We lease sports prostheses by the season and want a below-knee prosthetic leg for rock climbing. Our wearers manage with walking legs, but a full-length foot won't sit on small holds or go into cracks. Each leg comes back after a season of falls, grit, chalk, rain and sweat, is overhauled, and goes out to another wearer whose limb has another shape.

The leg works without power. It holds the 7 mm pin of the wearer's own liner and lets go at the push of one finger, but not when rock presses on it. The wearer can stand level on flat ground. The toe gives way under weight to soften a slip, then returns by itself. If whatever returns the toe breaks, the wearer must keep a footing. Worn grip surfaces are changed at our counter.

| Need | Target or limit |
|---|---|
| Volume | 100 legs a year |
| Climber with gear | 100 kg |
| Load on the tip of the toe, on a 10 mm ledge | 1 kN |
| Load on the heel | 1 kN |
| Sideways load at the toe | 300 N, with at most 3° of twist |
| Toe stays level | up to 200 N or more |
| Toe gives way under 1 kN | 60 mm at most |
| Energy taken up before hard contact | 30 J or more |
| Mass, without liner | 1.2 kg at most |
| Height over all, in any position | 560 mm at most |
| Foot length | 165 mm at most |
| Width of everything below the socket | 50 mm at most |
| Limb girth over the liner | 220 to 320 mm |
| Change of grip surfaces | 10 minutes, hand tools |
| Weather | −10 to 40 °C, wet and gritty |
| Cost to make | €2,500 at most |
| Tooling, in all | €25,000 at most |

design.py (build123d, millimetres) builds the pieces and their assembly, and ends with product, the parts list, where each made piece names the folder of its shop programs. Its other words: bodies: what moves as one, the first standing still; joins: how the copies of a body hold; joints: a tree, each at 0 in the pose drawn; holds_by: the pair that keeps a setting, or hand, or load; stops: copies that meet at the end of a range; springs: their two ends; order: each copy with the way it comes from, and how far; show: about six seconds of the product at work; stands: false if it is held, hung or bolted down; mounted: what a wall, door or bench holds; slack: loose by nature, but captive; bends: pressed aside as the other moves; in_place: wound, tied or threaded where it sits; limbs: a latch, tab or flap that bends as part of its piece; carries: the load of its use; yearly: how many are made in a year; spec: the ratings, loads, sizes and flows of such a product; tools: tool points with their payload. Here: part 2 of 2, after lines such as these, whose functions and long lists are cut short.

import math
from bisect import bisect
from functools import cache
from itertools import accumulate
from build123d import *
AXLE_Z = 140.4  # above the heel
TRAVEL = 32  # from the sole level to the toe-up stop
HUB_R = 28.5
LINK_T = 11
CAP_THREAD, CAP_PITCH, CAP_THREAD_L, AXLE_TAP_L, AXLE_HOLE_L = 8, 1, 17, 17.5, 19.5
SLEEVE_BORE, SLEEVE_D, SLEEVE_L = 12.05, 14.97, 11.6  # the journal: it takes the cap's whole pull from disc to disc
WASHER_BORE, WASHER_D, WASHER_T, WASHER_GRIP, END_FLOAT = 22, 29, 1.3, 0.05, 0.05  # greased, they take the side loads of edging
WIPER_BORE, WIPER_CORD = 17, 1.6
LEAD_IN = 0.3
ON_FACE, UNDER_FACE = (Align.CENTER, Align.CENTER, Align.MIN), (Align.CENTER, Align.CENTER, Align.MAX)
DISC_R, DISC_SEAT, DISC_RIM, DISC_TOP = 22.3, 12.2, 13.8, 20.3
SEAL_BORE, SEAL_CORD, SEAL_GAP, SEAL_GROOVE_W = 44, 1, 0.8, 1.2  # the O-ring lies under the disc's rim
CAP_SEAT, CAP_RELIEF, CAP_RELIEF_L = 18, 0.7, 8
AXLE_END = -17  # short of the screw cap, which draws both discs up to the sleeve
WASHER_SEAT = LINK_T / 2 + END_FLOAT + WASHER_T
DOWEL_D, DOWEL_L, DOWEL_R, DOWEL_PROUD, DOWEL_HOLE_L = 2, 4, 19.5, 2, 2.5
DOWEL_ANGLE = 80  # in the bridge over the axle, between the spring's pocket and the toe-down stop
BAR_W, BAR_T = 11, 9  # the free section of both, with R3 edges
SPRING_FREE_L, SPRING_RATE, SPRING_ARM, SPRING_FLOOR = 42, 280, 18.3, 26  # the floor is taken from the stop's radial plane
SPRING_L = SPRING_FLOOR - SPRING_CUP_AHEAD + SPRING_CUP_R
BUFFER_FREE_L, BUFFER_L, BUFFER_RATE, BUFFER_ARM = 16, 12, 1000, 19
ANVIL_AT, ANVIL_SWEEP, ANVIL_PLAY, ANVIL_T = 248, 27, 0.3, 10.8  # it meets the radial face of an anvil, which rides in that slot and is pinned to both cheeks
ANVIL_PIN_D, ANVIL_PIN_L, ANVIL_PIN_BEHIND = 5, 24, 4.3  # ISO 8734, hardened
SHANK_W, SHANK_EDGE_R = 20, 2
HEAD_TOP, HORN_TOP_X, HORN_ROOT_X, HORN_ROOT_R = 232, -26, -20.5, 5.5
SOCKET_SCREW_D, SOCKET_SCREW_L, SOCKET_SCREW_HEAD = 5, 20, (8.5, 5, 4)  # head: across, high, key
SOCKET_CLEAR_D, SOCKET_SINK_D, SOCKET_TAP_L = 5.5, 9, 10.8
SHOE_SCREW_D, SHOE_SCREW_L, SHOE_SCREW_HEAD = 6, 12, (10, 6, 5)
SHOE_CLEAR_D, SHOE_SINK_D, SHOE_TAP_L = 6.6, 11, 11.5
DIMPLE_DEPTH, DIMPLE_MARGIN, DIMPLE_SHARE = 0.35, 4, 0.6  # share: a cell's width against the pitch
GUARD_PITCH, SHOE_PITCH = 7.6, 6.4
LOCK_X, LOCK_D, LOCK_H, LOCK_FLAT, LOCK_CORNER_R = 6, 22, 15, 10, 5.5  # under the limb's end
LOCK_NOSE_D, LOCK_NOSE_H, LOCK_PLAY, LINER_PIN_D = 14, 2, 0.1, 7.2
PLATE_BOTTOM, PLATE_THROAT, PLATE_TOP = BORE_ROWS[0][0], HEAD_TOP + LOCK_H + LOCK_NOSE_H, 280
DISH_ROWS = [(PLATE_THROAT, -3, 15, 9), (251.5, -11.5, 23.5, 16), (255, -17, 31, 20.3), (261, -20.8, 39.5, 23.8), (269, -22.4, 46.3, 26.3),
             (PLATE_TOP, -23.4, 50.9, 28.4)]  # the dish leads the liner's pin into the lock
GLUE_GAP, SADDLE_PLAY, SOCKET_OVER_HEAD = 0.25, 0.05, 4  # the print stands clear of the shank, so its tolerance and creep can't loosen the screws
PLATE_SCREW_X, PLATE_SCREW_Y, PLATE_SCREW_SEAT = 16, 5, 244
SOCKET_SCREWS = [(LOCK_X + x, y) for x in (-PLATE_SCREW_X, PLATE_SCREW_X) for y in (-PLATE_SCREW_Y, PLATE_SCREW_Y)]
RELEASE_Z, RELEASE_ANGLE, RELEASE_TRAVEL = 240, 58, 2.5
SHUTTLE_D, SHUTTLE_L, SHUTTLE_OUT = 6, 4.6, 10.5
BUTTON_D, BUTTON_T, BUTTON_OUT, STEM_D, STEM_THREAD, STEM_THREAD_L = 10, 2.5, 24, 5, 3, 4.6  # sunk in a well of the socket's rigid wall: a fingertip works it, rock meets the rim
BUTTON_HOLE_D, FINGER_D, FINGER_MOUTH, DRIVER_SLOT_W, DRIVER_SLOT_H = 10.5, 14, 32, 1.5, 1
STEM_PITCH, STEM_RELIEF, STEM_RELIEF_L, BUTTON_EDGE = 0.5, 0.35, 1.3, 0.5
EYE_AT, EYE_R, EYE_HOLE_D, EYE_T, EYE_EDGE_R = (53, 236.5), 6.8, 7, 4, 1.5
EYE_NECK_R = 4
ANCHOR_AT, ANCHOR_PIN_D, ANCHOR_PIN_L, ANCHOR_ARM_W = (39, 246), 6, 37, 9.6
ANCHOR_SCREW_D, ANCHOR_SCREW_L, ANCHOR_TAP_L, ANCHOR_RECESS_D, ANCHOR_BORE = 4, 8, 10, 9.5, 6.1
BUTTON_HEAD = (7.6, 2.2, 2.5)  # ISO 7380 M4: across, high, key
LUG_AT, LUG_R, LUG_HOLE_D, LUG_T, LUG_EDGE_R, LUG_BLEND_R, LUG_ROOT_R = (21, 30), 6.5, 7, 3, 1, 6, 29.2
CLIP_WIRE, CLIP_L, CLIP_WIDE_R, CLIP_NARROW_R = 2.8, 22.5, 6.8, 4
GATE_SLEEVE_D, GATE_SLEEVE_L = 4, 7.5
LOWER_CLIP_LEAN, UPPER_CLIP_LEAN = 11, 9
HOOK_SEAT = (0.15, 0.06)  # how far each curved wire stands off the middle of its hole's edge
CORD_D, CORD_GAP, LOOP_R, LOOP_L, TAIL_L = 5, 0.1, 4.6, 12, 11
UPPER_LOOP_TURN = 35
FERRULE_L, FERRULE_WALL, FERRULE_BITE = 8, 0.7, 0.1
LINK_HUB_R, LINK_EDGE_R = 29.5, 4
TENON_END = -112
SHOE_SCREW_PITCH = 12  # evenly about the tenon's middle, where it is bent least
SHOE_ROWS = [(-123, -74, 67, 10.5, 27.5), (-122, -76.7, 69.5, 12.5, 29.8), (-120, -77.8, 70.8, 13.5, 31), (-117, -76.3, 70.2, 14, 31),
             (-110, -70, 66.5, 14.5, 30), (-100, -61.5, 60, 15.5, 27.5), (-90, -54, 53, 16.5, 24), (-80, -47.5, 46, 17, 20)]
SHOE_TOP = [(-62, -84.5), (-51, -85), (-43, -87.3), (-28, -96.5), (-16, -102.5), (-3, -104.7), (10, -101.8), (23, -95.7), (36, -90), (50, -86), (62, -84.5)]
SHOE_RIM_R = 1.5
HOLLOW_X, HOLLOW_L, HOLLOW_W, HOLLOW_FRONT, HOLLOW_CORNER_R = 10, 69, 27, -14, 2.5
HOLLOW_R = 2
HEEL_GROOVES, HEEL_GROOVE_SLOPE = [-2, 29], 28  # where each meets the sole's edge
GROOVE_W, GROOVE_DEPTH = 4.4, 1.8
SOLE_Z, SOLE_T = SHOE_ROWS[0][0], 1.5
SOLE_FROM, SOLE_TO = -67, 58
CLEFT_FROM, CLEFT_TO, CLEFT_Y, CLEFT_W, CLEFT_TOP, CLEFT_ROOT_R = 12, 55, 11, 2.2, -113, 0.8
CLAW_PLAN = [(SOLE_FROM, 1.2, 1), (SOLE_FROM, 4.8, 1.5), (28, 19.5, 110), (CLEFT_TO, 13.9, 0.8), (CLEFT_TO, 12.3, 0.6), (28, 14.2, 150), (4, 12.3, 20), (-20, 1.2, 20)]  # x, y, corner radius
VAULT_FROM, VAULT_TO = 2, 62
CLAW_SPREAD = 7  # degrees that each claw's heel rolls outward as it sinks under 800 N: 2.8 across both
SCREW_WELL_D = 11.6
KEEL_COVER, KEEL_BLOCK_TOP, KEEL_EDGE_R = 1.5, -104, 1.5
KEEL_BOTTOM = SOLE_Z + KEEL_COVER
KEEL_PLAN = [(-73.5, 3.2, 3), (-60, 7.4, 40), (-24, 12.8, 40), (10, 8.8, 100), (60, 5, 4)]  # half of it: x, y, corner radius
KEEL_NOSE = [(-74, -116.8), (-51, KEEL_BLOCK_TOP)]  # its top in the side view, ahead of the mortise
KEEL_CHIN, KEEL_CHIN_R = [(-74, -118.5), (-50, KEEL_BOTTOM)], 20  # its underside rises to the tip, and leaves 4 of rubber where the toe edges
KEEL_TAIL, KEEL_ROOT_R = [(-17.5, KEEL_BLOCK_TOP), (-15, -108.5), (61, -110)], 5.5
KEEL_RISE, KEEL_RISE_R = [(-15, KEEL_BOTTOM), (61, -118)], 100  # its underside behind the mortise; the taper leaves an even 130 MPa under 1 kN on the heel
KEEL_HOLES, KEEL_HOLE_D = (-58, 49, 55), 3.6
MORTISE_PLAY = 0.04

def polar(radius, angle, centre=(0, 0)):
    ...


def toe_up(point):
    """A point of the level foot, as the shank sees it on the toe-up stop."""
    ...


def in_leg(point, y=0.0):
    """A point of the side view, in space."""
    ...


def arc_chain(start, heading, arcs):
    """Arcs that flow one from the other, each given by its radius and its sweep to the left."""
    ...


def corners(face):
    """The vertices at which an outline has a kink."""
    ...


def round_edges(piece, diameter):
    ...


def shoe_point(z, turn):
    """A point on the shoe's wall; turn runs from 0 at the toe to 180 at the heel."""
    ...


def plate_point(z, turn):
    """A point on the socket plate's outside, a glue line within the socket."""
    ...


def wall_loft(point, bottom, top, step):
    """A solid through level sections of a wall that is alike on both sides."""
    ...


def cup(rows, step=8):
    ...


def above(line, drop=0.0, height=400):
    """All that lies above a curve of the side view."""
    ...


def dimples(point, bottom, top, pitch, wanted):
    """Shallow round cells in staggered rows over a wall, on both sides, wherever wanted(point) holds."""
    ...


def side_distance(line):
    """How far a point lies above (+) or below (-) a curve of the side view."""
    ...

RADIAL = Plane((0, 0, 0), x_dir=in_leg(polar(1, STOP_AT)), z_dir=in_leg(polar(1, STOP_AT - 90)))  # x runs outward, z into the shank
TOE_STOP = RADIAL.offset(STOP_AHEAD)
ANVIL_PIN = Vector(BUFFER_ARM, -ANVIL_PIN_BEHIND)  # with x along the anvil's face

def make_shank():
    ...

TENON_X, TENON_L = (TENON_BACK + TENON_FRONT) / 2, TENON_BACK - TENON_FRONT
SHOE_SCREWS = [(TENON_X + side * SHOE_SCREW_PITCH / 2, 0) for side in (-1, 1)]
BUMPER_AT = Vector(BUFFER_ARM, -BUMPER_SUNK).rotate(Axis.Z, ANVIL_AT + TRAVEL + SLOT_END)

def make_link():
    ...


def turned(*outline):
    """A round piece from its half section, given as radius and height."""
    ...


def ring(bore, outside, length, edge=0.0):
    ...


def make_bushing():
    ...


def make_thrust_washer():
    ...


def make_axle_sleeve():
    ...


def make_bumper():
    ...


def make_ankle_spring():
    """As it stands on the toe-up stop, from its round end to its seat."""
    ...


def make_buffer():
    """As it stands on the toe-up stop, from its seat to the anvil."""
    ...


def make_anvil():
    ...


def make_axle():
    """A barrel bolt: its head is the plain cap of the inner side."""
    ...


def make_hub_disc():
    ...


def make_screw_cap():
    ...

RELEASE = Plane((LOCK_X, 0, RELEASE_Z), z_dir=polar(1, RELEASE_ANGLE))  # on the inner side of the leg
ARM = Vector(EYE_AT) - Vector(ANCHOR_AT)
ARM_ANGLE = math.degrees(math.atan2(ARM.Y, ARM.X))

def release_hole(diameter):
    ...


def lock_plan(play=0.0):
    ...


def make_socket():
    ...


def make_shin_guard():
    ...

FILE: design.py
def make_socket_plate():
    with BuildPart() as plate:
        add(wall_loft(plate_point, PLATE_BOTTOM, PLATE_TOP, 2))
        add(cup(DISH_ROWS, 2), mode=Mode.SUBTRACT)

        # the saddle's cheeks take twist and side loads
        with Locations((LOCK_X, 0, HEAD_TOP)):
            Box(4 * HUB_R, SHANK_W + 2 * SADDLE_PLAY, SHANK_W, align=UNDER_FACE, mode=Mode.SUBTRACT)
        chamfer([e for e in plate.edges().group_by(Axis.Z)[0] if e.bounding_box().size.Y < 0.01], LEAD_IN)

        # seat of the lock, with holes for its nose and its button
        with BuildSketch(Plane((LOCK_X, 0, PLATE_BOTTOM))):
            add(lock_plan(LOCK_PLAY))
        extrude(amount=HEAD_TOP + LOCK_H + LOCK_PLAY - PLATE_BOTTOM, mode=Mode.SUBTRACT)
        with Locations((LOCK_X, 0, PLATE_TOP)):
            Hole(LOCK_NOSE_D / 2 + LOCK_PLAY)
        chamfer(min(round_edges(plate, LOCK_NOSE_D + 2 * LOCK_PLAY), key=lambda e: e.arc_center.Z), LEAD_IN)
        add(release_hole(BUTTON_HOLE_D), mode=Mode.SUBTRACT)

        # screws
        with Locations([(x, y, PLATE_TOP) for x, y in SOCKET_SCREWS]):
            CounterBoreHole(SOCKET_CLEAR_D / 2, SOCKET_SINK_D / 2, PLATE_TOP - PLATE_SCREW_SEAT)
    return plate.part


def make_lock_body():
    """A bought ratchet lock for the pin of the wearer's liner; it stands on the shank's head, and its nose centres in the plate."""
    height = LOCK_H + LOCK_NOSE_H
    with BuildPart() as body:
        with BuildSketch():
            add(lock_plan())
        extrude(amount=LOCK_H)
        Cylinder(LOCK_NOSE_D / 2, height, align=ON_FACE)
        with Locations((0, 0, height)):
            CounterSinkHole(LINER_PIN_D / 2, LOCK_NOSE_D / 2 - LEAD_IN)
        with Locations(Pos(-LOCK_X, 0, -HEAD_TOP) * RELEASE.offset(SHUTTLE_OUT - SHUTTLE_L - RELEASE_TRAVEL).location):
            Cylinder(SHUTTLE_D / 2 + 0.05, LOCK_D, align=ON_FACE, mode=Mode.SUBTRACT)
    return body.part


def make_lock_shuttle():
    return ring(STEM_THREAD, SHUTTLE_D, SHUTTLE_L)


def make_release_button():
    stem, head, thread, top = STEM_D / 2, BUTTON_D / 2, STEM_THREAD / 2, BUTTON_OUT - SHUTTLE_OUT
    with BuildPart() as button:
        add(turned((0, top), (head - BUTTON_EDGE, top), (head, top - BUTTON_EDGE), (head, top - BUTTON_T), (stem, top - BUTTON_T), (stem, 0), (thread - STEM_RELIEF, 0),
                   (thread - STEM_RELIEF, -STEM_RELIEF_L), (thread, -STEM_RELIEF_L), (thread, STEM_RELIEF - STEM_THREAD_L), (thread - STEM_RELIEF, -STEM_THREAD_L), (0, -STEM_THREAD_L)))
        with Locations((0, 0, top)):
            Box(2 * BUTTON_D, DRIVER_SLOT_W, DRIVER_SLOT_H, align=UNDER_FACE, mode=Mode.SUBTRACT)
    return button.part


# ================================================================ cord set

def eye_outline():
    with BuildSketch() as outline:
        SlotCenterPoint((ARM.length / 2, 0), (0, 0), ANCHOR_ARM_W)
        with Locations((ARM.length, 0)):
            Circle(EYE_R)
        fillet(corners(outline.face()), EYE_NECK_R)
    return outline.sketch


def make_anchor_eye():
    with BuildPart() as eye:
        with BuildSketch():
            add(eye_outline())
            with Locations((ARM.length, 0)):
                Circle(EYE_HOLE_D / 2, mode=Mode.SUBTRACT)
        extrude(amount=EYE_T / 2, both=True)
        fillet([e for f in eye.faces().filter_by(Plane.XY) for e in f.edges()], EYE_EDGE_R)
        Hole(ANCHOR_BORE / 2)
    return eye.part


def make_anchor_pin():
    with BuildPart() as pin:
        Cylinder(ANCHOR_PIN_D / 2, ANCHOR_PIN_L)
        chamfer(pin.edges().filter_by(GeomType.CIRCLE), LEAD_IN)
        with Locations(Plane.XY.offset(ANCHOR_PIN_L / 2), Plane.YX.offset(ANCHOR_PIN_L / 2)):
            Hole(ANCHOR_SCREW_D / 2, ANCHOR_TAP_L)
    return pin.part


GATE_LEAN = math.degrees(math.asin((CLIP_WIDE_R - CLIP_NARROW_R) / (CLIP_L - CLIP_WIDE_R - CLIP_NARROW_R)))
GATE_FOOT, GATE_NOSE = polar(CLIP_NARROW_R, -GATE_LEAN, (0, CLIP_NARROW_R)), polar(CLIP_WIDE_R, -GATE_LEAN, (0, CLIP_L - CLIP_WIDE_R))
GATE = Plane(GATE_NOSE, z_dir=GATE_FOOT - GATE_NOSE)


def wire_along(path, diameter):
    with BuildPart() as wire:
        with BuildSketch(Plane(path[0] @ 0, z_dir=path[0] % 0)):
            Circle(diameter / 2)
        sweep(path=Wire(path))
    return wire.part


def make_carabiner():
    """A pear-shaped frame along y, from the wire's middle at its narrow end."""
    narrow, = arc_chain(GATE_FOOT, 270 - GATE_LEAN, [(CLIP_NARROW_R, 2 * GATE_LEAN - 180)])
    wide, = arc_chain((-GATE_NOSE.X, GATE_NOSE.Y), 90 + GATE_LEAN, [(CLIP_WIDE_R, -180 - 2 * GATE_LEAN)])
    return wire_along([narrow, Edge.make_line(narrow @ 1, wide @ 0), wide], CLIP_WIRE)


def make_gate():
    with BuildPart() as gate:
        Cylinder(CLIP_WIRE / 2, (GATE_FOOT - GATE_NOSE).length, align=ON_FACE)
    return gate.part


def make_gate_sleeve():
    return ring(CLIP_WIRE, GATE_SLEEVE_D, GATE_SLEEVE_L, 0.2)


STRAND = (CORD_D + CORD_GAP) / 2  # from a loop's middle to each strand
RUN_FROM = LOOP_L + FERRULE_L / 2
LOOP_SLACK = LOOP_R - (CORD_D + CLIP_WIRE) / 2
LUG = in_leg(toe_up(LUG_AT))
LOWER_WAY = in_leg(polar(1, 90 - LOWER_CLIP_LEAN))
UPPER_WAY = in_leg(polar(1, 90 - UPPER_CLIP_LEAN), STRAND * math.sin(math.radians(UPPER_LOOP_TURN)) / CLIP_L).normalized()
LOWER_HOOK = LUG + LOWER_WAY * ((LUG_HOLE_D - CLIP_WIRE) / 2 - HOOK_SEAT[0])
UPPER_HOOK = in_leg(EYE_AT) - UPPER_WAY * ((EYE_HOLE_D - CLIP_WIRE) / 2 - HOOK_SEAT[1])
LOWER_CLIP = Plane(LOWER_HOOK, x_dir=(0, 1, 0), z_dir=Vector(0, 1, 0).cross(LOWER_WAY)).location
UPPER_CLIP = Plane(UPPER_HOOK - UPPER_WAY * CLIP_L, x_dir=UPPER_WAY.cross(Vector(0, 1, 0).cross(UPPER_WAY)), z_dir=Vector(0, 1, 0).cross(UPPER_WAY)).location
LOWER_LOOP = LOWER_HOOK + LOWER_WAY * CLIP_L + Vector(0, 0, LOOP_SLACK)
UPPER_LOOP = UPPER_HOOK - UPPER_WAY * CLIP_L - Vector(0, 0, LOOP_SLACK)
CORD_RUN = UPPER_LOOP + polar(STRAND, UPPER_LOOP_TURN) - LOWER_LOOP - polar(STRAND, 0)
CORD = Plane(LOWER_LOOP + polar(STRAND, 0), x_dir=Vector(0, 1, 0).cross(CORD_RUN), z_dir=CORD_RUN).location
LOOPS = [Pos(-STRAND, 0, 0), Pos(0, 0, CORD_RUN.length) * Rot(Z=UPPER_LOOP_TURN) * Pos(-STRAND, 0, 0) * Rot(X=180)]


def make_cord_loop():
    """Where the cord turns back on itself, from its cut end to the middle of the ferrule."""
    flank_r = (STRAND ** 2 + LOOP_L ** 2 - LOOP_R ** 2) / (2 * (LOOP_R - STRAND))
    spread = math.degrees(math.asin(LOOP_L / (flank_r + LOOP_R)))
    path = [Edge.make_line((-STRAND, LOOP_L + TAIL_L), (-STRAND, LOOP_L)),
            *arc_chain((-STRAND, LOOP_L), 270, [(flank_r, -spread), (LOOP_R, 180 + 2 * spread), (flank_r, -spread)]),
            Edge.make_line((STRAND, LOOP_L), (STRAND, RUN_FROM))]
    with BuildPart() as loop:
        add(wire_along([Plane.XZ.location * edge for edge in path], CORD_D))
        fillet(loop.faces().filter_by(GeomType.PLANE).sort_by(Axis.Z)[-1].edges(), CORD_D * 0.4)
    return loop.part


def make_cord():
    """The run between the ferrules, which stretches; as drawn it is 20% longer than free, with the sole level 8%."""
    with BuildPart() as cord:
        Cylinder(CORD_D / 2, CORD_RUN.length - 2 * RUN_FROM, align=ON_FACE)
    return cord.part


def make_ferrule():
    with BuildPart() as ferrule:
        with BuildSketch(Plane.XY.offset(LOOP_L)):
            SlotCenterToCenter(2 * STRAND, CORD_D + 2 * FERRULE_WALL)
            SlotCenterToCenter(2 * STRAND, CORD_D - 2 * FERRULE_BITE, mode=Mode.SUBTRACT)
        extrude(amount=FERRULE_L)
    return ferrule.part


# ================================================================ shoe, keel and sole

def tenon_plan(play=0.0):
    with BuildSketch() as plan:
        with Locations((TENON_X, 0)):
            RectangleRounded(TENON_L + 2 * play, LINK_T + 2 * play, LINK_EDGE_R + play)
    return plan.sketch


def keel_plan():
    around = [*((x, -y, radius) for x, y, radius in KEEL_PLAN), *reversed(KEEL_PLAN)]
    with BuildSketch() as plan:
        with BuildLine():
            FilletPolyline([(x, y) for x, y, _ in around], radius=[radius for *_, radius in around], close=True)
        make_face()
    return plan.sketch


def keel_side():
    with BuildSketch() as side:
        Polygon(*KEEL_CHIN, *KEEL_RISE, *reversed(KEEL_NOSE + KEEL_TAIL), align=None)
        fillet(side.vertices().sort_by_distance(KEEL_TAIL[1])[0], KEEL_ROOT_R)
        fillet(side.vertices().sort_by_distance(KEEL_CHIN[1])[0], KEEL_CHIN_R)
        fillet(side.vertices().sort_by_distance(KEEL_RISE[0])[0], KEEL_RISE_R)
    return side.sketch


def slanted(start, end):
    """The plane through two points of the side view, facing up."""
    return Plane(in_leg(start), z_dir=(in_leg(end) - in_leg(start)).cross(Vector(0, 1, 0)))


@cache
def make_keel():
    """It carries toe and heel; the rubber is bonded to it on a primer, and keys through its holes."""
    with BuildPart() as keel:
        with BuildSketch(Plane.XY.offset(KEEL_BOTTOM)):
            add(keel_plan())
        extrude(amount=KEEL_BLOCK_TOP - KEEL_BOTTOM)
        with BuildSketch(Plane.XZ):
            add(keel_side())
        extrude(amount=30, both=True, mode=Mode.INTERSECT)
        underside = keel.faces().filter_by(lambda face: face.normal_at().Z < -0.9)
        fillet([e for f in underside for e in f.edges() if sum(e in other.edges() for other in underside) == 1], KEEL_EDGE_R)
        with BuildSketch(Plane.XY.offset(TENON_END)):
            add(tenon_plan(MORTISE_PLAY))
        extrude(amount=KEEL_BLOCK_TOP - TENON_END, mode=Mode.SUBTRACT)
        chamfer(keel.faces().sort_by(Axis.Z)[-1].inner_wires()[0].edges(), LEAD_IN)
        with Locations([Pos(x, y, KEEL_BOTTOM) * Rot(X=180) for x, y in SHOE_SCREWS]):
            CounterBoreHole(SHOE_CLEAR_D / 2, SHOE_SINK_D / 2, SHOE_SCREW_HEAD[1])
        with Locations([(x, 0, KEEL_BLOCK_TOP) for x in KEEL_HOLES]):
            Hole(KEEL_HOLE_D / 2)
    return keel.part


def heel_groove(start):
    """A V-groove that climbs round the heel in a slanted plane, and fades out at the sole's edge."""
    rise = math.tan(math.radians(HEEL_GROOVE_SLOPE))
    edge_z = SHOE_ROWS[2][0]
    points = []
    for turn in range(180, 0, -6):
        z = edge_z
        for _ in range(20):
            z = edge_z + (shoe_point(max(z, edge_z), turn).X - start) * rise
        if z < edge_z - 3:
            break
        fade = max(0, 1 - (z - edge_z + 3) / 7)
        at = shoe_point(max(z, edge_z), turn)
        points.append(Vector(at.X, at.Y + (GROOVE_DEPTH + 0.5) * fade ** 2, z))
    path = Edge.make_spline([Vector(p.X, -p.Y, p.Z) for p in reversed(points[1:])] + points)
    normal = Vector(-rise, 0, 1).normalized()
    with BuildPart() as groove:
        with BuildSketch(Plane(path @ 0, x_dir=(path % 0).cross(normal), z_dir=path % 0)):
            Polygon((-GROOVE_DEPTH, 0), (GROOVE_DEPTH, -GROOVE_W), (GROOVE_DEPTH, GROOVE_W), align=None)
        sweep(path=path)
    return groove.part


@cache
def shoe_skin():
    """The shoe's outside, as a full body."""
    top = side_distance(SHOE_TOP)
    grooves = [side_distance([polar(k, HEEL_GROOVE_SLOPE, (start, SHOE_ROWS[2][0])) for k in (-20, 80)]) for start in HEEL_GROOVES]

    def on_rubber(at):
        return top(at) < -DIMPLE_MARGIN and all(abs(groove(at)) > GROOVE_W for groove in grooves) and abs(at.Y) > LINK_T / 2 + 1

    with BuildPart() as skin:
        add(wall_loft(shoe_point, SOLE_Z, SHOE_ROWS[-1][0], 2))
        add(above(SHOE_TOP), mode=Mode.SUBTRACT)
        fillet(skin.faces().sort_by(Axis.Z)[-1].edges(), SHOE_RIM_R)
        add([heel_groove(start) for start in HEEL_GROOVES], mode=Mode.SUBTRACT)
        add(dimples(shoe_point, SHOE_ROWS[3][0] + 1, SHOE_ROWS[-1][0], SHOE_PITCH, on_rubber), mode=Mode.SUBTRACT)
    return skin.part


def shoe_hollows():
    """What is open from above: the slot for the link, and the hollow of the heel, whose floor follows the keel."""
    top = SHOE_ROWS[-1][0] + 20
    with BuildPart() as hollows:
        with BuildSketch(Plane.XY.offset(top)) as plan:
            with Locations((HOLLOW_X, 0)):
                Ellipse(HOLLOW_L / 2, HOLLOW_W / 2)
            with Locations((HOLLOW_FRONT, 0)):
                Rectangle(HOLLOW_L, HOLLOW_W, align=(Align.MAX, Align.CENTER), mode=Mode.SUBTRACT)
            fillet(plan.vertices().group_by(Axis.X)[0], HOLLOW_CORNER_R)
        extrude(amount=KEEL_BOTTOM - top)
        split(bisect_by=slanted(*KEEL_TAIL[1:]).offset(KEEL_COVER))
        fillet(hollows.faces().sort_by(Axis.Z)[0].edges(), HOLLOW_R)
        with BuildSketch(Plane.XY.offset(KEEL_BLOCK_TOP)):
            add(tenon_plan(MORTISE_PLAY + LEAD_IN))
        extrude(amount=top - KEEL_BLOCK_TOP)
        with BuildSketch(Plane.XY.offset(KEEL_BLOCK_TOP)):
            add(tenon_plan(MORTISE_PLAY + LEAD_IN))
        extrude(amount=-LEAD_IN, taper=45)
        with BuildSketch(Plane.XY.offset(TENON_END)):
            add(tenon_plan(MORTISE_PLAY))
        extrude(amount=KEEL_BLOCK_TOP - TENON_END)
    return hollows.part


def shoe_clefts():
    """What is open from below: the vault under the keel, the clefts beside the claws, and the wells for the screws."""
    with BuildPart() as clefts:
        with BuildSketch(Plane.XY.offset(CLEFT_TOP)):
            with Locations(((VAULT_FROM + VAULT_TO) / 2, 0)):
                SlotOverall(VAULT_TO - VAULT_FROM, 2 * CLEFT_Y)
        extrude(amount=SOLE_Z - 2 * SOLE_T - CLEFT_TOP)
        split(bisect_by=slanted(*KEEL_RISE).offset(-KEEL_COVER), keep=Keep.BOTTOM)
        with BuildSketch(Plane.XY.offset(CLEFT_TOP)):
            with Locations([((CLEFT_FROM + CLEFT_TO) / 2, side * CLEFT_Y) for side in (-1, 1)]):
                SlotOverall(CLEFT_TO - CLEFT_FROM, CLEFT_W)
        extrude(amount=SOLE_Z - 2 * SOLE_T - CLEFT_TOP)
        fillet(clefts.edges().group_by(Axis.Z)[-1], CLEFT_ROOT_R)
        with BuildSketch(Plane.XY.offset(KEEL_BOTTOM)):
            with Locations((TENON_X, 0)):
                SlotCenterToCenter(SHOE_SCREW_PITCH, SCREW_WELL_D)
        extrude(amount=SOLE_Z - 2 * SOLE_T - KEEL_BOTTOM)
        with Locations([(x, y, KEEL_BOTTOM) for x, y in SHOE_SCREWS]):
            Cylinder(SHOE_SINK_D / 2, SHOE_SCREW_HEAD[1], align=ON_FACE)
            Cylinder(SHOE_CLEAR_D / 2, TENON_END - KEEL_BOTTOM, align=ON_FACE)
    return clefts.part


def sole():
    """The raised faces of the two claws."""
    with BuildPart() as tread:
        with BuildSketch(Plane.XY.offset(SOLE_Z)):
            with BuildLine():
                FilletPolyline([(x, y) for x, y, _ in CLAW_PLAN], radius=[radius for *_, radius in CLAW_PLAN], close=True)
            make_face()
            mirror(about=Plane.XZ)
        extrude(amount=SOLE_T, dir=(0, 0, -1))
    return tread.part


def make_shoe():
    with BuildPart() as shoe:
        add(shoe_skin())
        add(sole())
        for room in (make_keel(), shoe_hollows(), shoe_clefts()):
            add(room, mode=Mode.SUBTRACT)
    return shoe.part


# ================================================================ standard parts

def socket_screw(diameter, length, head_d, head_h, key):
    with BuildPart() as screw:
        Cylinder(head_d / 2, head_h, align=ON_FACE)
        Cylinder(diameter / 2, length, align=UNDER_FACE)
        chamfer(screw.edges().sort_by(Axis.Z)[-1], head_h / 12)
        with BuildSketch(Plane.XY.offset(head_h)):
            RegularPolygon(key / 2, 6, major_radius=False)
        extrude(amount=-head_h / 2, mode=Mode.SUBTRACT)
    return screw.part


def make_socket_screw():
    return socket_screw(SOCKET_SCREW_D, SOCKET_SCREW_L, *SOCKET_SCREW_HEAD)


def make_shoe_screw():
    return socket_screw(SHOE_SCREW_D, SHOE_SCREW_L, *SHOE_SCREW_HEAD)


def make_anchor_screw():
    head, height, key = BUTTON_HEAD
    with BuildPart() as screw:
        with BuildSketch(Plane.XZ):
            with BuildLine():
                Polyline((head / 5, height), (0, height), (0, -ANCHOR_SCREW_L), (ANCHOR_SCREW_D / 2, -ANCHOR_SCREW_L), (ANCHOR_SCREW_D / 2, 0), (head / 2, 0), (head / 2, height / 6))
                RadiusArc((head / 5, height), (head / 2, height / 6), head * 0.6)
            make_face()
        revolve()
        with BuildSketch(Plane.XY.offset(height)):
            RegularPolygon(key / 2, 6, major_radius=False)
        extrude(amount=-height * 0.6, mode=Mode.SUBTRACT)
    return screw.part


def parallel_pin(diameter, length):
    with BuildPart() as pin:
        Cylinder(diameter / 2, length, align=ON_FACE)
        chamfer(pin.edges().filter_by(GeomType.CIRCLE), diameter / 10)
    return pin.part


def make_dowel():
    return parallel_pin(DOWEL_D, DOWEL_L)


def make_anvil_pin():
    return parallel_pin(ANVIL_PIN_D, ANVIL_PIN_L)


def o_ring(bore, cord):
    with BuildPart() as seal:
        Torus((bore + cord) / 2, cord / 2)
    return seal.part


def make_hub_seal():
    return o_ring(SEAL_BORE, SEAL_CORD)


def make_wiper():
    return o_ring(WIPER_BORE, WIPER_CORD)


# ================================================================ the leg

LEG = Pos(0, 0, AXLE_Z)
FOOT = LEG * Rot(Y=TRAVEL)
HUB = LEG * Plane.XZ.location
SIDES = [HUB * Rot(Z=DOWEL_ANGLE) * Rot(X=flip) for flip in (0, 180)]  # outer and inner side of the hub: z points outward, x to the dowel
SPRING = LEG * RADIAL.location * Pos(SPRING_ARM, 0, SPRING_FLOOR - SPRING_L)
ANVIL = HUB * Rot(Z=ANVIL_AT)
BUFFER = ANVIL * Pos(BUFFER_ARM, BUFFER_L) * Rot(X=90)
ANCHOR = HUB * Location(ANCHOR_AT, ARM_ANGLE)
CLIPS = [LEG * LOWER_CLIP, LEG * UPPER_CLIP]

if __name__ == "__main__":
    hub_disc, hub_seal, dowel, bushing, thrust_washer, wiper = make_hub_disc(), make_hub_seal(), make_dowel(), make_bushing(), make_thrust_washer(), make_wiper()
    socket_bolt, shoe_bolt, anchor_screw = make_socket_screw(), make_shoe_screw(), make_anchor_screw()
    carabiner, gate, gate_sleeve, ferrule, cord_loop = make_carabiner(), make_gate(), make_gate_sleeve(), make_ferrule(), make_cord_loop()
    assembly = Compound(children=[
        LEG * make_shank(),  # Shank-1
        LEG * make_socket(),  # Socket-1
        LEG * make_shin_guard(),  # Shin guard-1
        LEG * make_socket_plate(),  # Socket plate-1
        *[LEG * Pos(x, y, PLATE_SCREW_SEAT) * socket_bolt for x, y in SOCKET_SCREWS],  # Socket screw
        LEG * Pos(LOCK_X, 0, HEAD_TOP) * make_lock_body(),  # Lock body-1
        LEG * RELEASE.offset(SHUTTLE_OUT - SHUTTLE_L).location * make_lock_shuttle(),  # Lock shuttle-1
        LEG * RELEASE.offset(SHUTTLE_OUT).location * make_release_button(),  # Release button-1
        ANCHOR * make_anchor_eye(),  # Anchor eye-1
        ANCHOR * make_anchor_pin(),  # Anchor pin-1
        *[ANCHOR * Rot(X=turn) * Pos(0, 0, ANCHOR_PIN_L / 2) * anchor_screw for turn in (0, 180)],  # Anchor screw
        SIDES[1] * make_axle(),  # Axle-1
        HUB * Pos(0, 0, -SLEEVE_L / 2) * make_axle_sleeve(),  # Axle sleeve-1
        *[side * hub_disc for side in SIDES],  # Hub disc
        *[side * Pos(0, 0, DISC_SEAT + SEAL_CORD / 2) * hub_seal for side in SIDES],  # Hub seal
        *[side * Pos(DOWEL_R, 0, DISC_SEAT + DOWEL_PROUD - DOWEL_L) * dowel for side in SIDES],  # Dowel
        HUB * make_screw_cap(),  # Screw cap-1
        SPRING * make_ankle_spring(),  # Ankle spring-1
        ANVIL * make_anvil(),  # Anvil-1
        ANVIL * Pos(ANVIL_PIN) * Pos(0, 0, -ANVIL_PIN_L / 2) * make_anvil_pin(),  # Anvil pin-1
        BUFFER * make_buffer(),  # Buffer-1
        *[side * Pos(0, 0, LINK_T / 2) * bushing for side in SIDES],  # Bushing
        *[side * Pos(0, 0, WASHER_SEAT - WASHER_T) * thrust_washer for side in SIDES],  # Thrust washer
        *[side * Pos(0, 0, (LINK_T / 2 + WASHER_SEAT) / 2) * wiper for side in SIDES],  # Wiper
        FOOT * make_link(),  # Foot link-1
        FOOT * Plane.XZ.location * Pos(BUMPER_AT) * make_bumper(),  # Bumper-1
        FOOT * make_keel(),  # Keel-1
        FOOT * make_shoe(),  # Shoe-1
        *[FOOT * Pos(x, y, KEEL_BOTTOM + SHOE_SCREW_HEAD[1]) * Rot(X=180) * shoe_bolt for x, y in SHOE_SCREWS],  # Shoe screw
        *[place * carabiner for place in CLIPS],  # Carabiner
        *[place * GATE.location * gate for place in CLIPS],  # Gate
        *[place * GATE.location * gate_sleeve for place in CLIPS],  # Gate sleeve
        LEG * CORD * Pos(0, 0, RUN_FROM) * make_cord(),  # Cord-1
        *[LEG * CORD * place * cord_loop for place in LOOPS],  # Cord loop
        *[LEG * CORD * place * ferrule for place in LOOPS],  # Ferrule
    ])


def placed(point):
    return list(Vector(point) + Vector(0, 0, AXLE_Z))


def both(piece):
    return [f"{piece}-1", f"{piece}-2"]


def four(piece):
    return [f"{piece}-{k}" for k in range(1, 5)]


def thread(male, diameter, pitch, start, end):
    return {"male": male, "d": diameter, "pitch": pitch, "from": [0, 0, start], "to": [0, 0, end]}


def hooked(copy, place, centre, angle, lift):
    """A carabiner goes on with its gate open: its end passes through the hole, then it swings into line."""
    frame = Plane(place)
    aside = frame.x_dir * -(GATE_FOOT - GATE_NOSE).length / 2
    return {"put": [copy], "turn": {"at": list(frame.from_local_coords((0, centre, 0))), "axis": list(frame.z_dir), "angle": angle},
            "path": [list(aside), list(frame.y_dir * lift)]}


def made(folder, material, finish, **more):
    return {"folder": folder, "material": material, "finish": finish, **more}


BLUE, YELLOW, BLACK = "#2f6fc4", "#f2bf1d", "#242426"
LOCK = "shuttle lock for a 7 mm liner pin, spring-returned, 150 kg"
BUNGEE = f"elastic shock cord {CORD_D} mm in polyester braid, with two loops and crimped ferrules"
BAR = "pre-set copolyester elastomer compression spring"
CARABINER = "screw-gate mini carabiner 25 mm"
UP, DOWN, OUTER, INNER = [0, 0, 1], [0, 0, -1], [0, -1, 0], [0, 1, 0]
SOLE_UP = list(in_leg(toe_up((0, 1))))
SOLE_DOWN = [-v for v in SOLE_UP]
CORD_ENDS = [placed((CORD * Pos(0, 0, z)).position) for z in (RUN_FROM, CORD_RUN.length - RUN_FROM)]
CLIP_SWING = TRAVEL + (Vector(EYE_AT) - Vector(LUG_AT)).get_angle(Vector(EYE_AT) - toe_up(LUG_AT))  # keeps the lower clip in line with the cord
CLIMBER_KG = 100
EDGING_X = -73  # the middle of a 10 mm ledge under the tip of the toe
TOE, HEEL = (placed(in_leg(toe_up((x, SOLE_Z)))) for x in (EDGING_X, SOLE_TO))
SPRING_ENDS = [list((SPRING * Pos(0, 0, z)).position) for z in (SPRING_L, 0)]

product = {
    "name": "Climbing prosthesis",
    "yearly": 100,
    "pieces": {
        "Shank": made("shank", "aluminium 7075-T6", f"{BLUE} anodised aluminium"),
        "Socket": made("socket", "PA12", f"{BLUE} paint"),
        "Shin guard": made("shin_guard", "rubber EPDM", f"{BLACK} rubber"),
        "Socket plate": made("socket_plate", "aluminium 7075-T6", "aluminium"),
        "Socket screw": {"bought": f"ISO4762 M{SOCKET_SCREW_D}x{SOCKET_SCREW_L} A4-80", "finish": "stainless steel"},
        "Lock body": {"bought": LOCK, "material": "stainless steel 304", "finish": "stainless steel", "grams": 48},
        "Lock shuttle": {"bought": LOCK, "material": "stainless steel 304", "finish": "stainless steel", "grams": 0.7, "threads": [thread(False, STEM_THREAD, STEM_PITCH, SHUTTLE_L, 0)]},
        "Release button": made("release_button", "stainless steel 303", "blackened steel", threads=[thread(True, STEM_THREAD, STEM_PITCH, -STEM_RELIEF_L, -STEM_THREAD_L)]),

        "Anchor eye": made("anchor_eye", "stainless steel 304", "stainless steel"),
        "Anchor pin": made("anchor_pin", "stainless steel 303", "stainless steel"),
        "Anchor screw": {"bought": f"ISO7380 M{ANCHOR_SCREW_D}x{ANCHOR_SCREW_L}", "finish": "gold"},
        "Axle": made("axle", "aluminium 7075-T6", f"{YELLOW} anodised aluminium", threads=[thread(False, CAP_THREAD, CAP_PITCH, AXLE_END, AXLE_END + AXLE_TAP_L)]),
        "Axle sleeve": made("axle_sleeve", "stainless steel 420", "stainless steel"),
        "Hub disc": made("hub_disc", "aluminium 7075-T6", f"{BLUE} anodised aluminium"),
        "Hub seal": {"bought": f"ORING {SEAL_BORE}x{SEAL_CORD}"},
        "Dowel": {"bought": f"ISO2338 {DOWEL_D}x{DOWEL_L}", "finish": "stainless steel"},
        "Screw cap": made("screw_cap", "aluminium 7075-T6", f"{YELLOW} anodised aluminium", threads=[thread(True, CAP_THREAD, CAP_PITCH, CAP_SEAT - CAP_RELIEF_L, CAP_SEAT - CAP_THREAD_L)]),
        "Ankle spring": {"bought": f"{BAR} {BAR_W} x {BAR_T} x {SPRING_FREE_L}, one end round, 63 Shore D, {SPRING_RATE} N/mm", "material": "TPE", "finish": f"{BLACK} rubber", "grams": 4.6},
        "Buffer": {"bought": f"{BAR} {BAR_W} x {BAR_T} x {BUFFER_FREE_L}, 72 Shore D, {BUFFER_RATE} N/mm", "material": "TPE", "finish": f"{BLACK} rubber", "grams": 1.8},
        "Anvil": made("anvil", "aluminium 7075-T6", "aluminium"),
        "Anvil pin": {"bought": f"ISO8734 {ANVIL_PIN_D}x{ANVIL_PIN_L} dowel pin, m6, C1 stainless, hardened to 460-560 HV", "material": "stainless steel 420", "finish": "stainless steel", "grams": 3.6},
        "Bushing": made("bushing", "phosphor bronze", "bronze"),
        "Thrust washer": made("thrust_washer", "phosphor bronze", "bronze"),
        "Wiper": {"bought": f"ORING {WIPER_BORE}x{WIPER_CORD}"},
        "Foot link": made("foot_link", "aluminium 7075-T6", "aluminium"),
        "Bumper": made("bumper", "TPU", f"{BLACK} rubber"),
        "Keel": made("keel", "aluminium 7075-T6", "aluminium"),
        "Shoe": made("shoe", "rubber NR", f"{BLACK} rubber"),
        "Shoe screw": {"bought": f"ISO4762 M{SHOE_SCREW_D}x{SHOE_SCREW_L} A4-80", "finish": "stainless steel"},
        "Carabiner": {"bought": CARABINER, "material": "stainless steel 304", "finish": "blackened steel", "grams": 2.3},
        "Gate": {"bought": CARABINER, "material": "stainless steel 304", "finish": "stainless steel", "grams": 0.6},
        "Gate sleeve": {"bought": CARABINER, "material": "brass C360", "finish": f"{YELLOW} paint", "grams": 0.4},
        "Cord": {"bought": BUNGEE, "material": "rubber NR", "finish": f"{YELLOW} rubber", "grams": 3.5},
        "Cord loop": {"bought": BUNGEE, "material": "rubber NR", "finish": f"{YELLOW} rubber", "grams": 1.3},
        "Ferrule": {"bought": BUNGEE, "material": "aluminium 5052-H32", "finish": "aluminium", "grams": 0.5},
    },
    "bodies": {
        "leg": ["Shank-1"],
        "foot": ["Foot link-1", "Keel-1", "Shoe-1", *both("Shoe screw"), *both("Bushing"), "Bumper-1", "Buffer-1"],
        "lower clip": ["Carabiner-1", "Gate-1", "Gate sleeve-1", "Cord loop-1", "Ferrule-1"],
        "release": ["Lock shuttle-1", "Release button-1"],
    },
    "joins": [
        *[[bushing, "Foot link-1", "press"] for bushing in both("Bushing")],
        *[[dowel, "Shank-1", "press"] for dowel in both("Dowel")],  # a light m6 fit in a blind hole, where the disc shuts it in
        ["Socket plate-1", "Socket-1", "glue"],
        ["Shoe-1", "Keel-1", "overmould"],
        *[[f"Ferrule-{k}", f"Cord loop-{k}", "crimp"] for k in (1, 2)],
        ["Carabiner-2", "Anchor eye-1", "linked"],
        *[[f"Cord loop-{k}", f"Carabiner-{k}", "tie"] for k in (1, 2)],  # each loop only hangs in its carabiner, without a knot
        *[[rubber, "Foot link-1", "press"] for rubber in ("Bumper-1", "Buffer-1")],
        *[["Anvil pin-1", piece, "press"] for piece in ("Shank-1", "Anvil-1")],  # m6 in reamed holes; the discs shut it in
        *[[f"Thrust washer-{k}", f"Hub disc-{k}", "press"] for k in (1, 2)],
    ],
    "joints": [
        {"name": "ankle", "type": "hinge", "on": "leg", "moves": "foot", "at": placed((0, 0, 0)), "axis": INNER, "range": [-TRAVEL, 0], "holds_by": "load"},
        # The lower carabiner hangs loose in the lug and the cord's pull aims it
        {"name": "clip swing", "type": "hinge", "on": "foot", "moves": "lower clip", "at": placed(LUG), "axis": INNER, "slack": True},
        {"name": "lock release", "type": "slide", "on": "leg", "moves": "release", "at": placed(RELEASE.origin), "axis": list(-RELEASE.z_dir), "range": [0, RELEASE_TRAVEL]},
    ],
    "stops": [{"joint": "ankle", "at": at, "between": ["Foot link-1", "Shank-1"]} for at in (-TRAVEL, 0)],
    # A claw's tread lies outside its cleft, so the load bends it outward on the rubber over the cleft
    "limbs": [{"name": name, "of": "Shoe-1", "box": [[CLEFT_FROM, min(side * CLEFT_Y, side * 30), SOLE_Z - 2 * SOLE_T], [CLEFT_TO, max(side * CLEFT_Y, side * 30), CLEFT_TOP]],
               "at": placed(in_leg(toe_up(((CLEFT_FROM + CLEFT_TO) / 2, CLEFT_TOP)), side * CLEFT_Y)), "axis": list(in_leg(toe_up((side, 0)))), "range": [0, CLAW_SPREAD]}
              for name, side in (("inner claw", 1), ("outer claw", -1))],
    "bends": [["Bumper-1", "Anvil-1"], ["Buffer-1", "Anvil-1"]],
    "springs": [
        {"copy": "Ankle spring-1", "from": ["leg", SPRING_ENDS[0]], "to": ["foot", SPRING_ENDS[1]]},
        {"copy": "Cord-1", "from": ["leg", CORD_ENDS[1]], "to": ["lower clip", CORD_ENDS[0]]},  # run and loops are one unbroken cord
    ],
    # Screws, cap and button go in with medium threadlocker: M6 at 10 N m, M5 and cap at 6, M4 at 1.5, button at 0.2
    "order": [
        {"put": ["Shank-1"]},
        {"put": ["Dowel-1"], "from": OUTER, "travel": 10},
        {"put": ["Dowel-2"], "from": INNER, "travel": 10},
        {"put": ["Ankle spring-1"], "from": list(-TOE_STOP.z_dir), "travel": 60},
        {"group": "link", "steps": [
            {"put": ["Foot link-1"]},
            {"put": ["Bushing-1", "Bumper-1", "Buffer-1"], "from": OUTER, "travel": 15},
            {"put": ["Bushing-2", "Anvil-1"], "from": INNER, "travel": 15},
            {"put": ["Axle sleeve-1"], "from": OUTER, "travel": 15}]},
        {"group": "inner disc", "steps": [
            {"put": ["Hub disc-2"]},
            {"put": ["Thrust washer-2", "Wiper-2", "Hub seal-2"], "from": OUTER, "travel": 15},
            {"put": ["Axle-1"], "from": INNER, "travel": 40}]},
        {"group": "outer disc", "steps": [
            {"put": ["Hub disc-1"]},
            {"put": ["Thrust washer-1", "Wiper-1", "Hub seal-1"], "from": INNER, "travel": 15}]},
        {"put": ["@link"], "from": list(-TOE_STOP.z_dir), "travel": 80},  # a bench press holds it 4 degrees toe-up, against the spring's 1.4 kN, with the anvil lying on the bumper, while pin and axle go in
        {"put": ["Anvil pin-1"], "from": OUTER, "travel": 30},
        {"put": ["@inner disc"], "from": INNER, "travel": 40},
        {"put": ["@outer disc"], "from": OUTER, "travel": 15},
        {"put": ["Screw cap-1"], "from": OUTER, "travel": 15},
        {"group": "socket", "steps": [
            {"put": ["Socket-1"]},
            {"put": ["Socket plate-1"], "from": UP, "travel": 150},
            {"put": ["Lock body-1", "Lock shuttle-1"], "from": DOWN, "travel": 45},
            {"put": ["Release button-1"], "from": list(RELEASE.z_dir), "travel": 35},
            {"put": ["Shin guard-1"], "from": DOWN, "travel": 180},
            {"put": ["Anchor eye-1"], "from": list(in_leg(ARM.normalized())), "travel": 25},
            {"put": ["Anchor pin-1"], "from": OUTER, "travel": 50},
            {"put": ["Anchor screw-1"], "from": OUTER, "travel": 20},
            {"put": ["Anchor screw-2"], "from": INNER, "travel": 20}]},
        {"put": ["@socket"], "from": [1, 0, 0], "travel": 80},
        {"put": four("Socket screw"), "from": UP, "travel": 150},
        {"group": "shoe", "steps": [{"put": ["Keel-1"]}, {"put": ["Shoe-1"], "from": SOLE_DOWN, "travel": 40}]},  # the rubber is moulded round the keel, not pushed on
        {"put": ["@shoe"], "from": SOLE_DOWN, "travel": 40},
        {"put": both("Shoe screw"), "from": SOLE_DOWN, "travel": 25},
        hooked("Carabiner-1", CLIPS[0], CLIP_NARROW_R, GATE_LEAN - 90, 20),
        hooked("Carabiner-2", CLIPS[1], CLIP_L - CLIP_WIDE_R, GATE_LEAN + 90, -20),
        {"put": ["Cord-1", *both("Cord loop"), *both("Ferrule")], "in_place": "threaded"},
        # The gates stay on their carabiners, and only swing shut and are screwed up here
        *[{"put": [f"Gate-{k}", f"Gate sleeve-{k}"], "from": list(Plane(place * Rot(Z=-GATE_LEAN)).x_dir), "travel": 10} for k, place in enumerate(CLIPS, 1)],
    ],
    "show": [
        {"move": {"ankle": -TRAVEL, "clip swing": CLIP_SWING}, "seconds": 1.4},
        {"move": {"ankle": 0, "clip swing": 0, "inner claw": CLAW_SPREAD, "outer claw": CLAW_SPREAD}, "seconds": 1.2},
        {"move": {"ankle": -TRAVEL, "clip swing": CLIP_SWING, "inner claw": 0, "outer claw": 0}, "seconds": 1},
        {"move": {"lock release": RELEASE_TRAVEL}, "seconds": 0.5},
        {"move": {"lock release": 0}, "seconds": 0.5},
        {"move": {"ankle": 0, "clip swing": 0}, "seconds": 1.4},
    ],
    "tools": [{"on": "Shoe-1", "at": TOE, "payload_kg": CLIMBER_KG}],
    "carries": [{"on": ["Shoe-1"], "newtons": 10 * CLIMBER_KG, "way": UP}],
    # The side load of inside edging or a foot jam twists the shank by 2 degrees, at about 150 MPa.
    "spec": {"grams": 1100, "size": [None, None, 505],
             "loads": [{"on": "Shoe-1", "newtons": 10 * CLIMBER_KG, "way": UP, "at": TOE}, {"on": "Shoe-1", "newtons": 10 * CLIMBER_KG, "way": SOLE_UP, "at": HEEL},
                       {"on": "Shoe-1", "newtons": 3 * CLIMBER_KG, "way": INNER, "at": TOE}, {"joint": "ankle", "newton_metres": 130}]},
    "stands": False,
    "mounted": ["Socket-1"],  # worn on the limb, whose liner pin the lock holds; liner and knee sleeve are left off
}
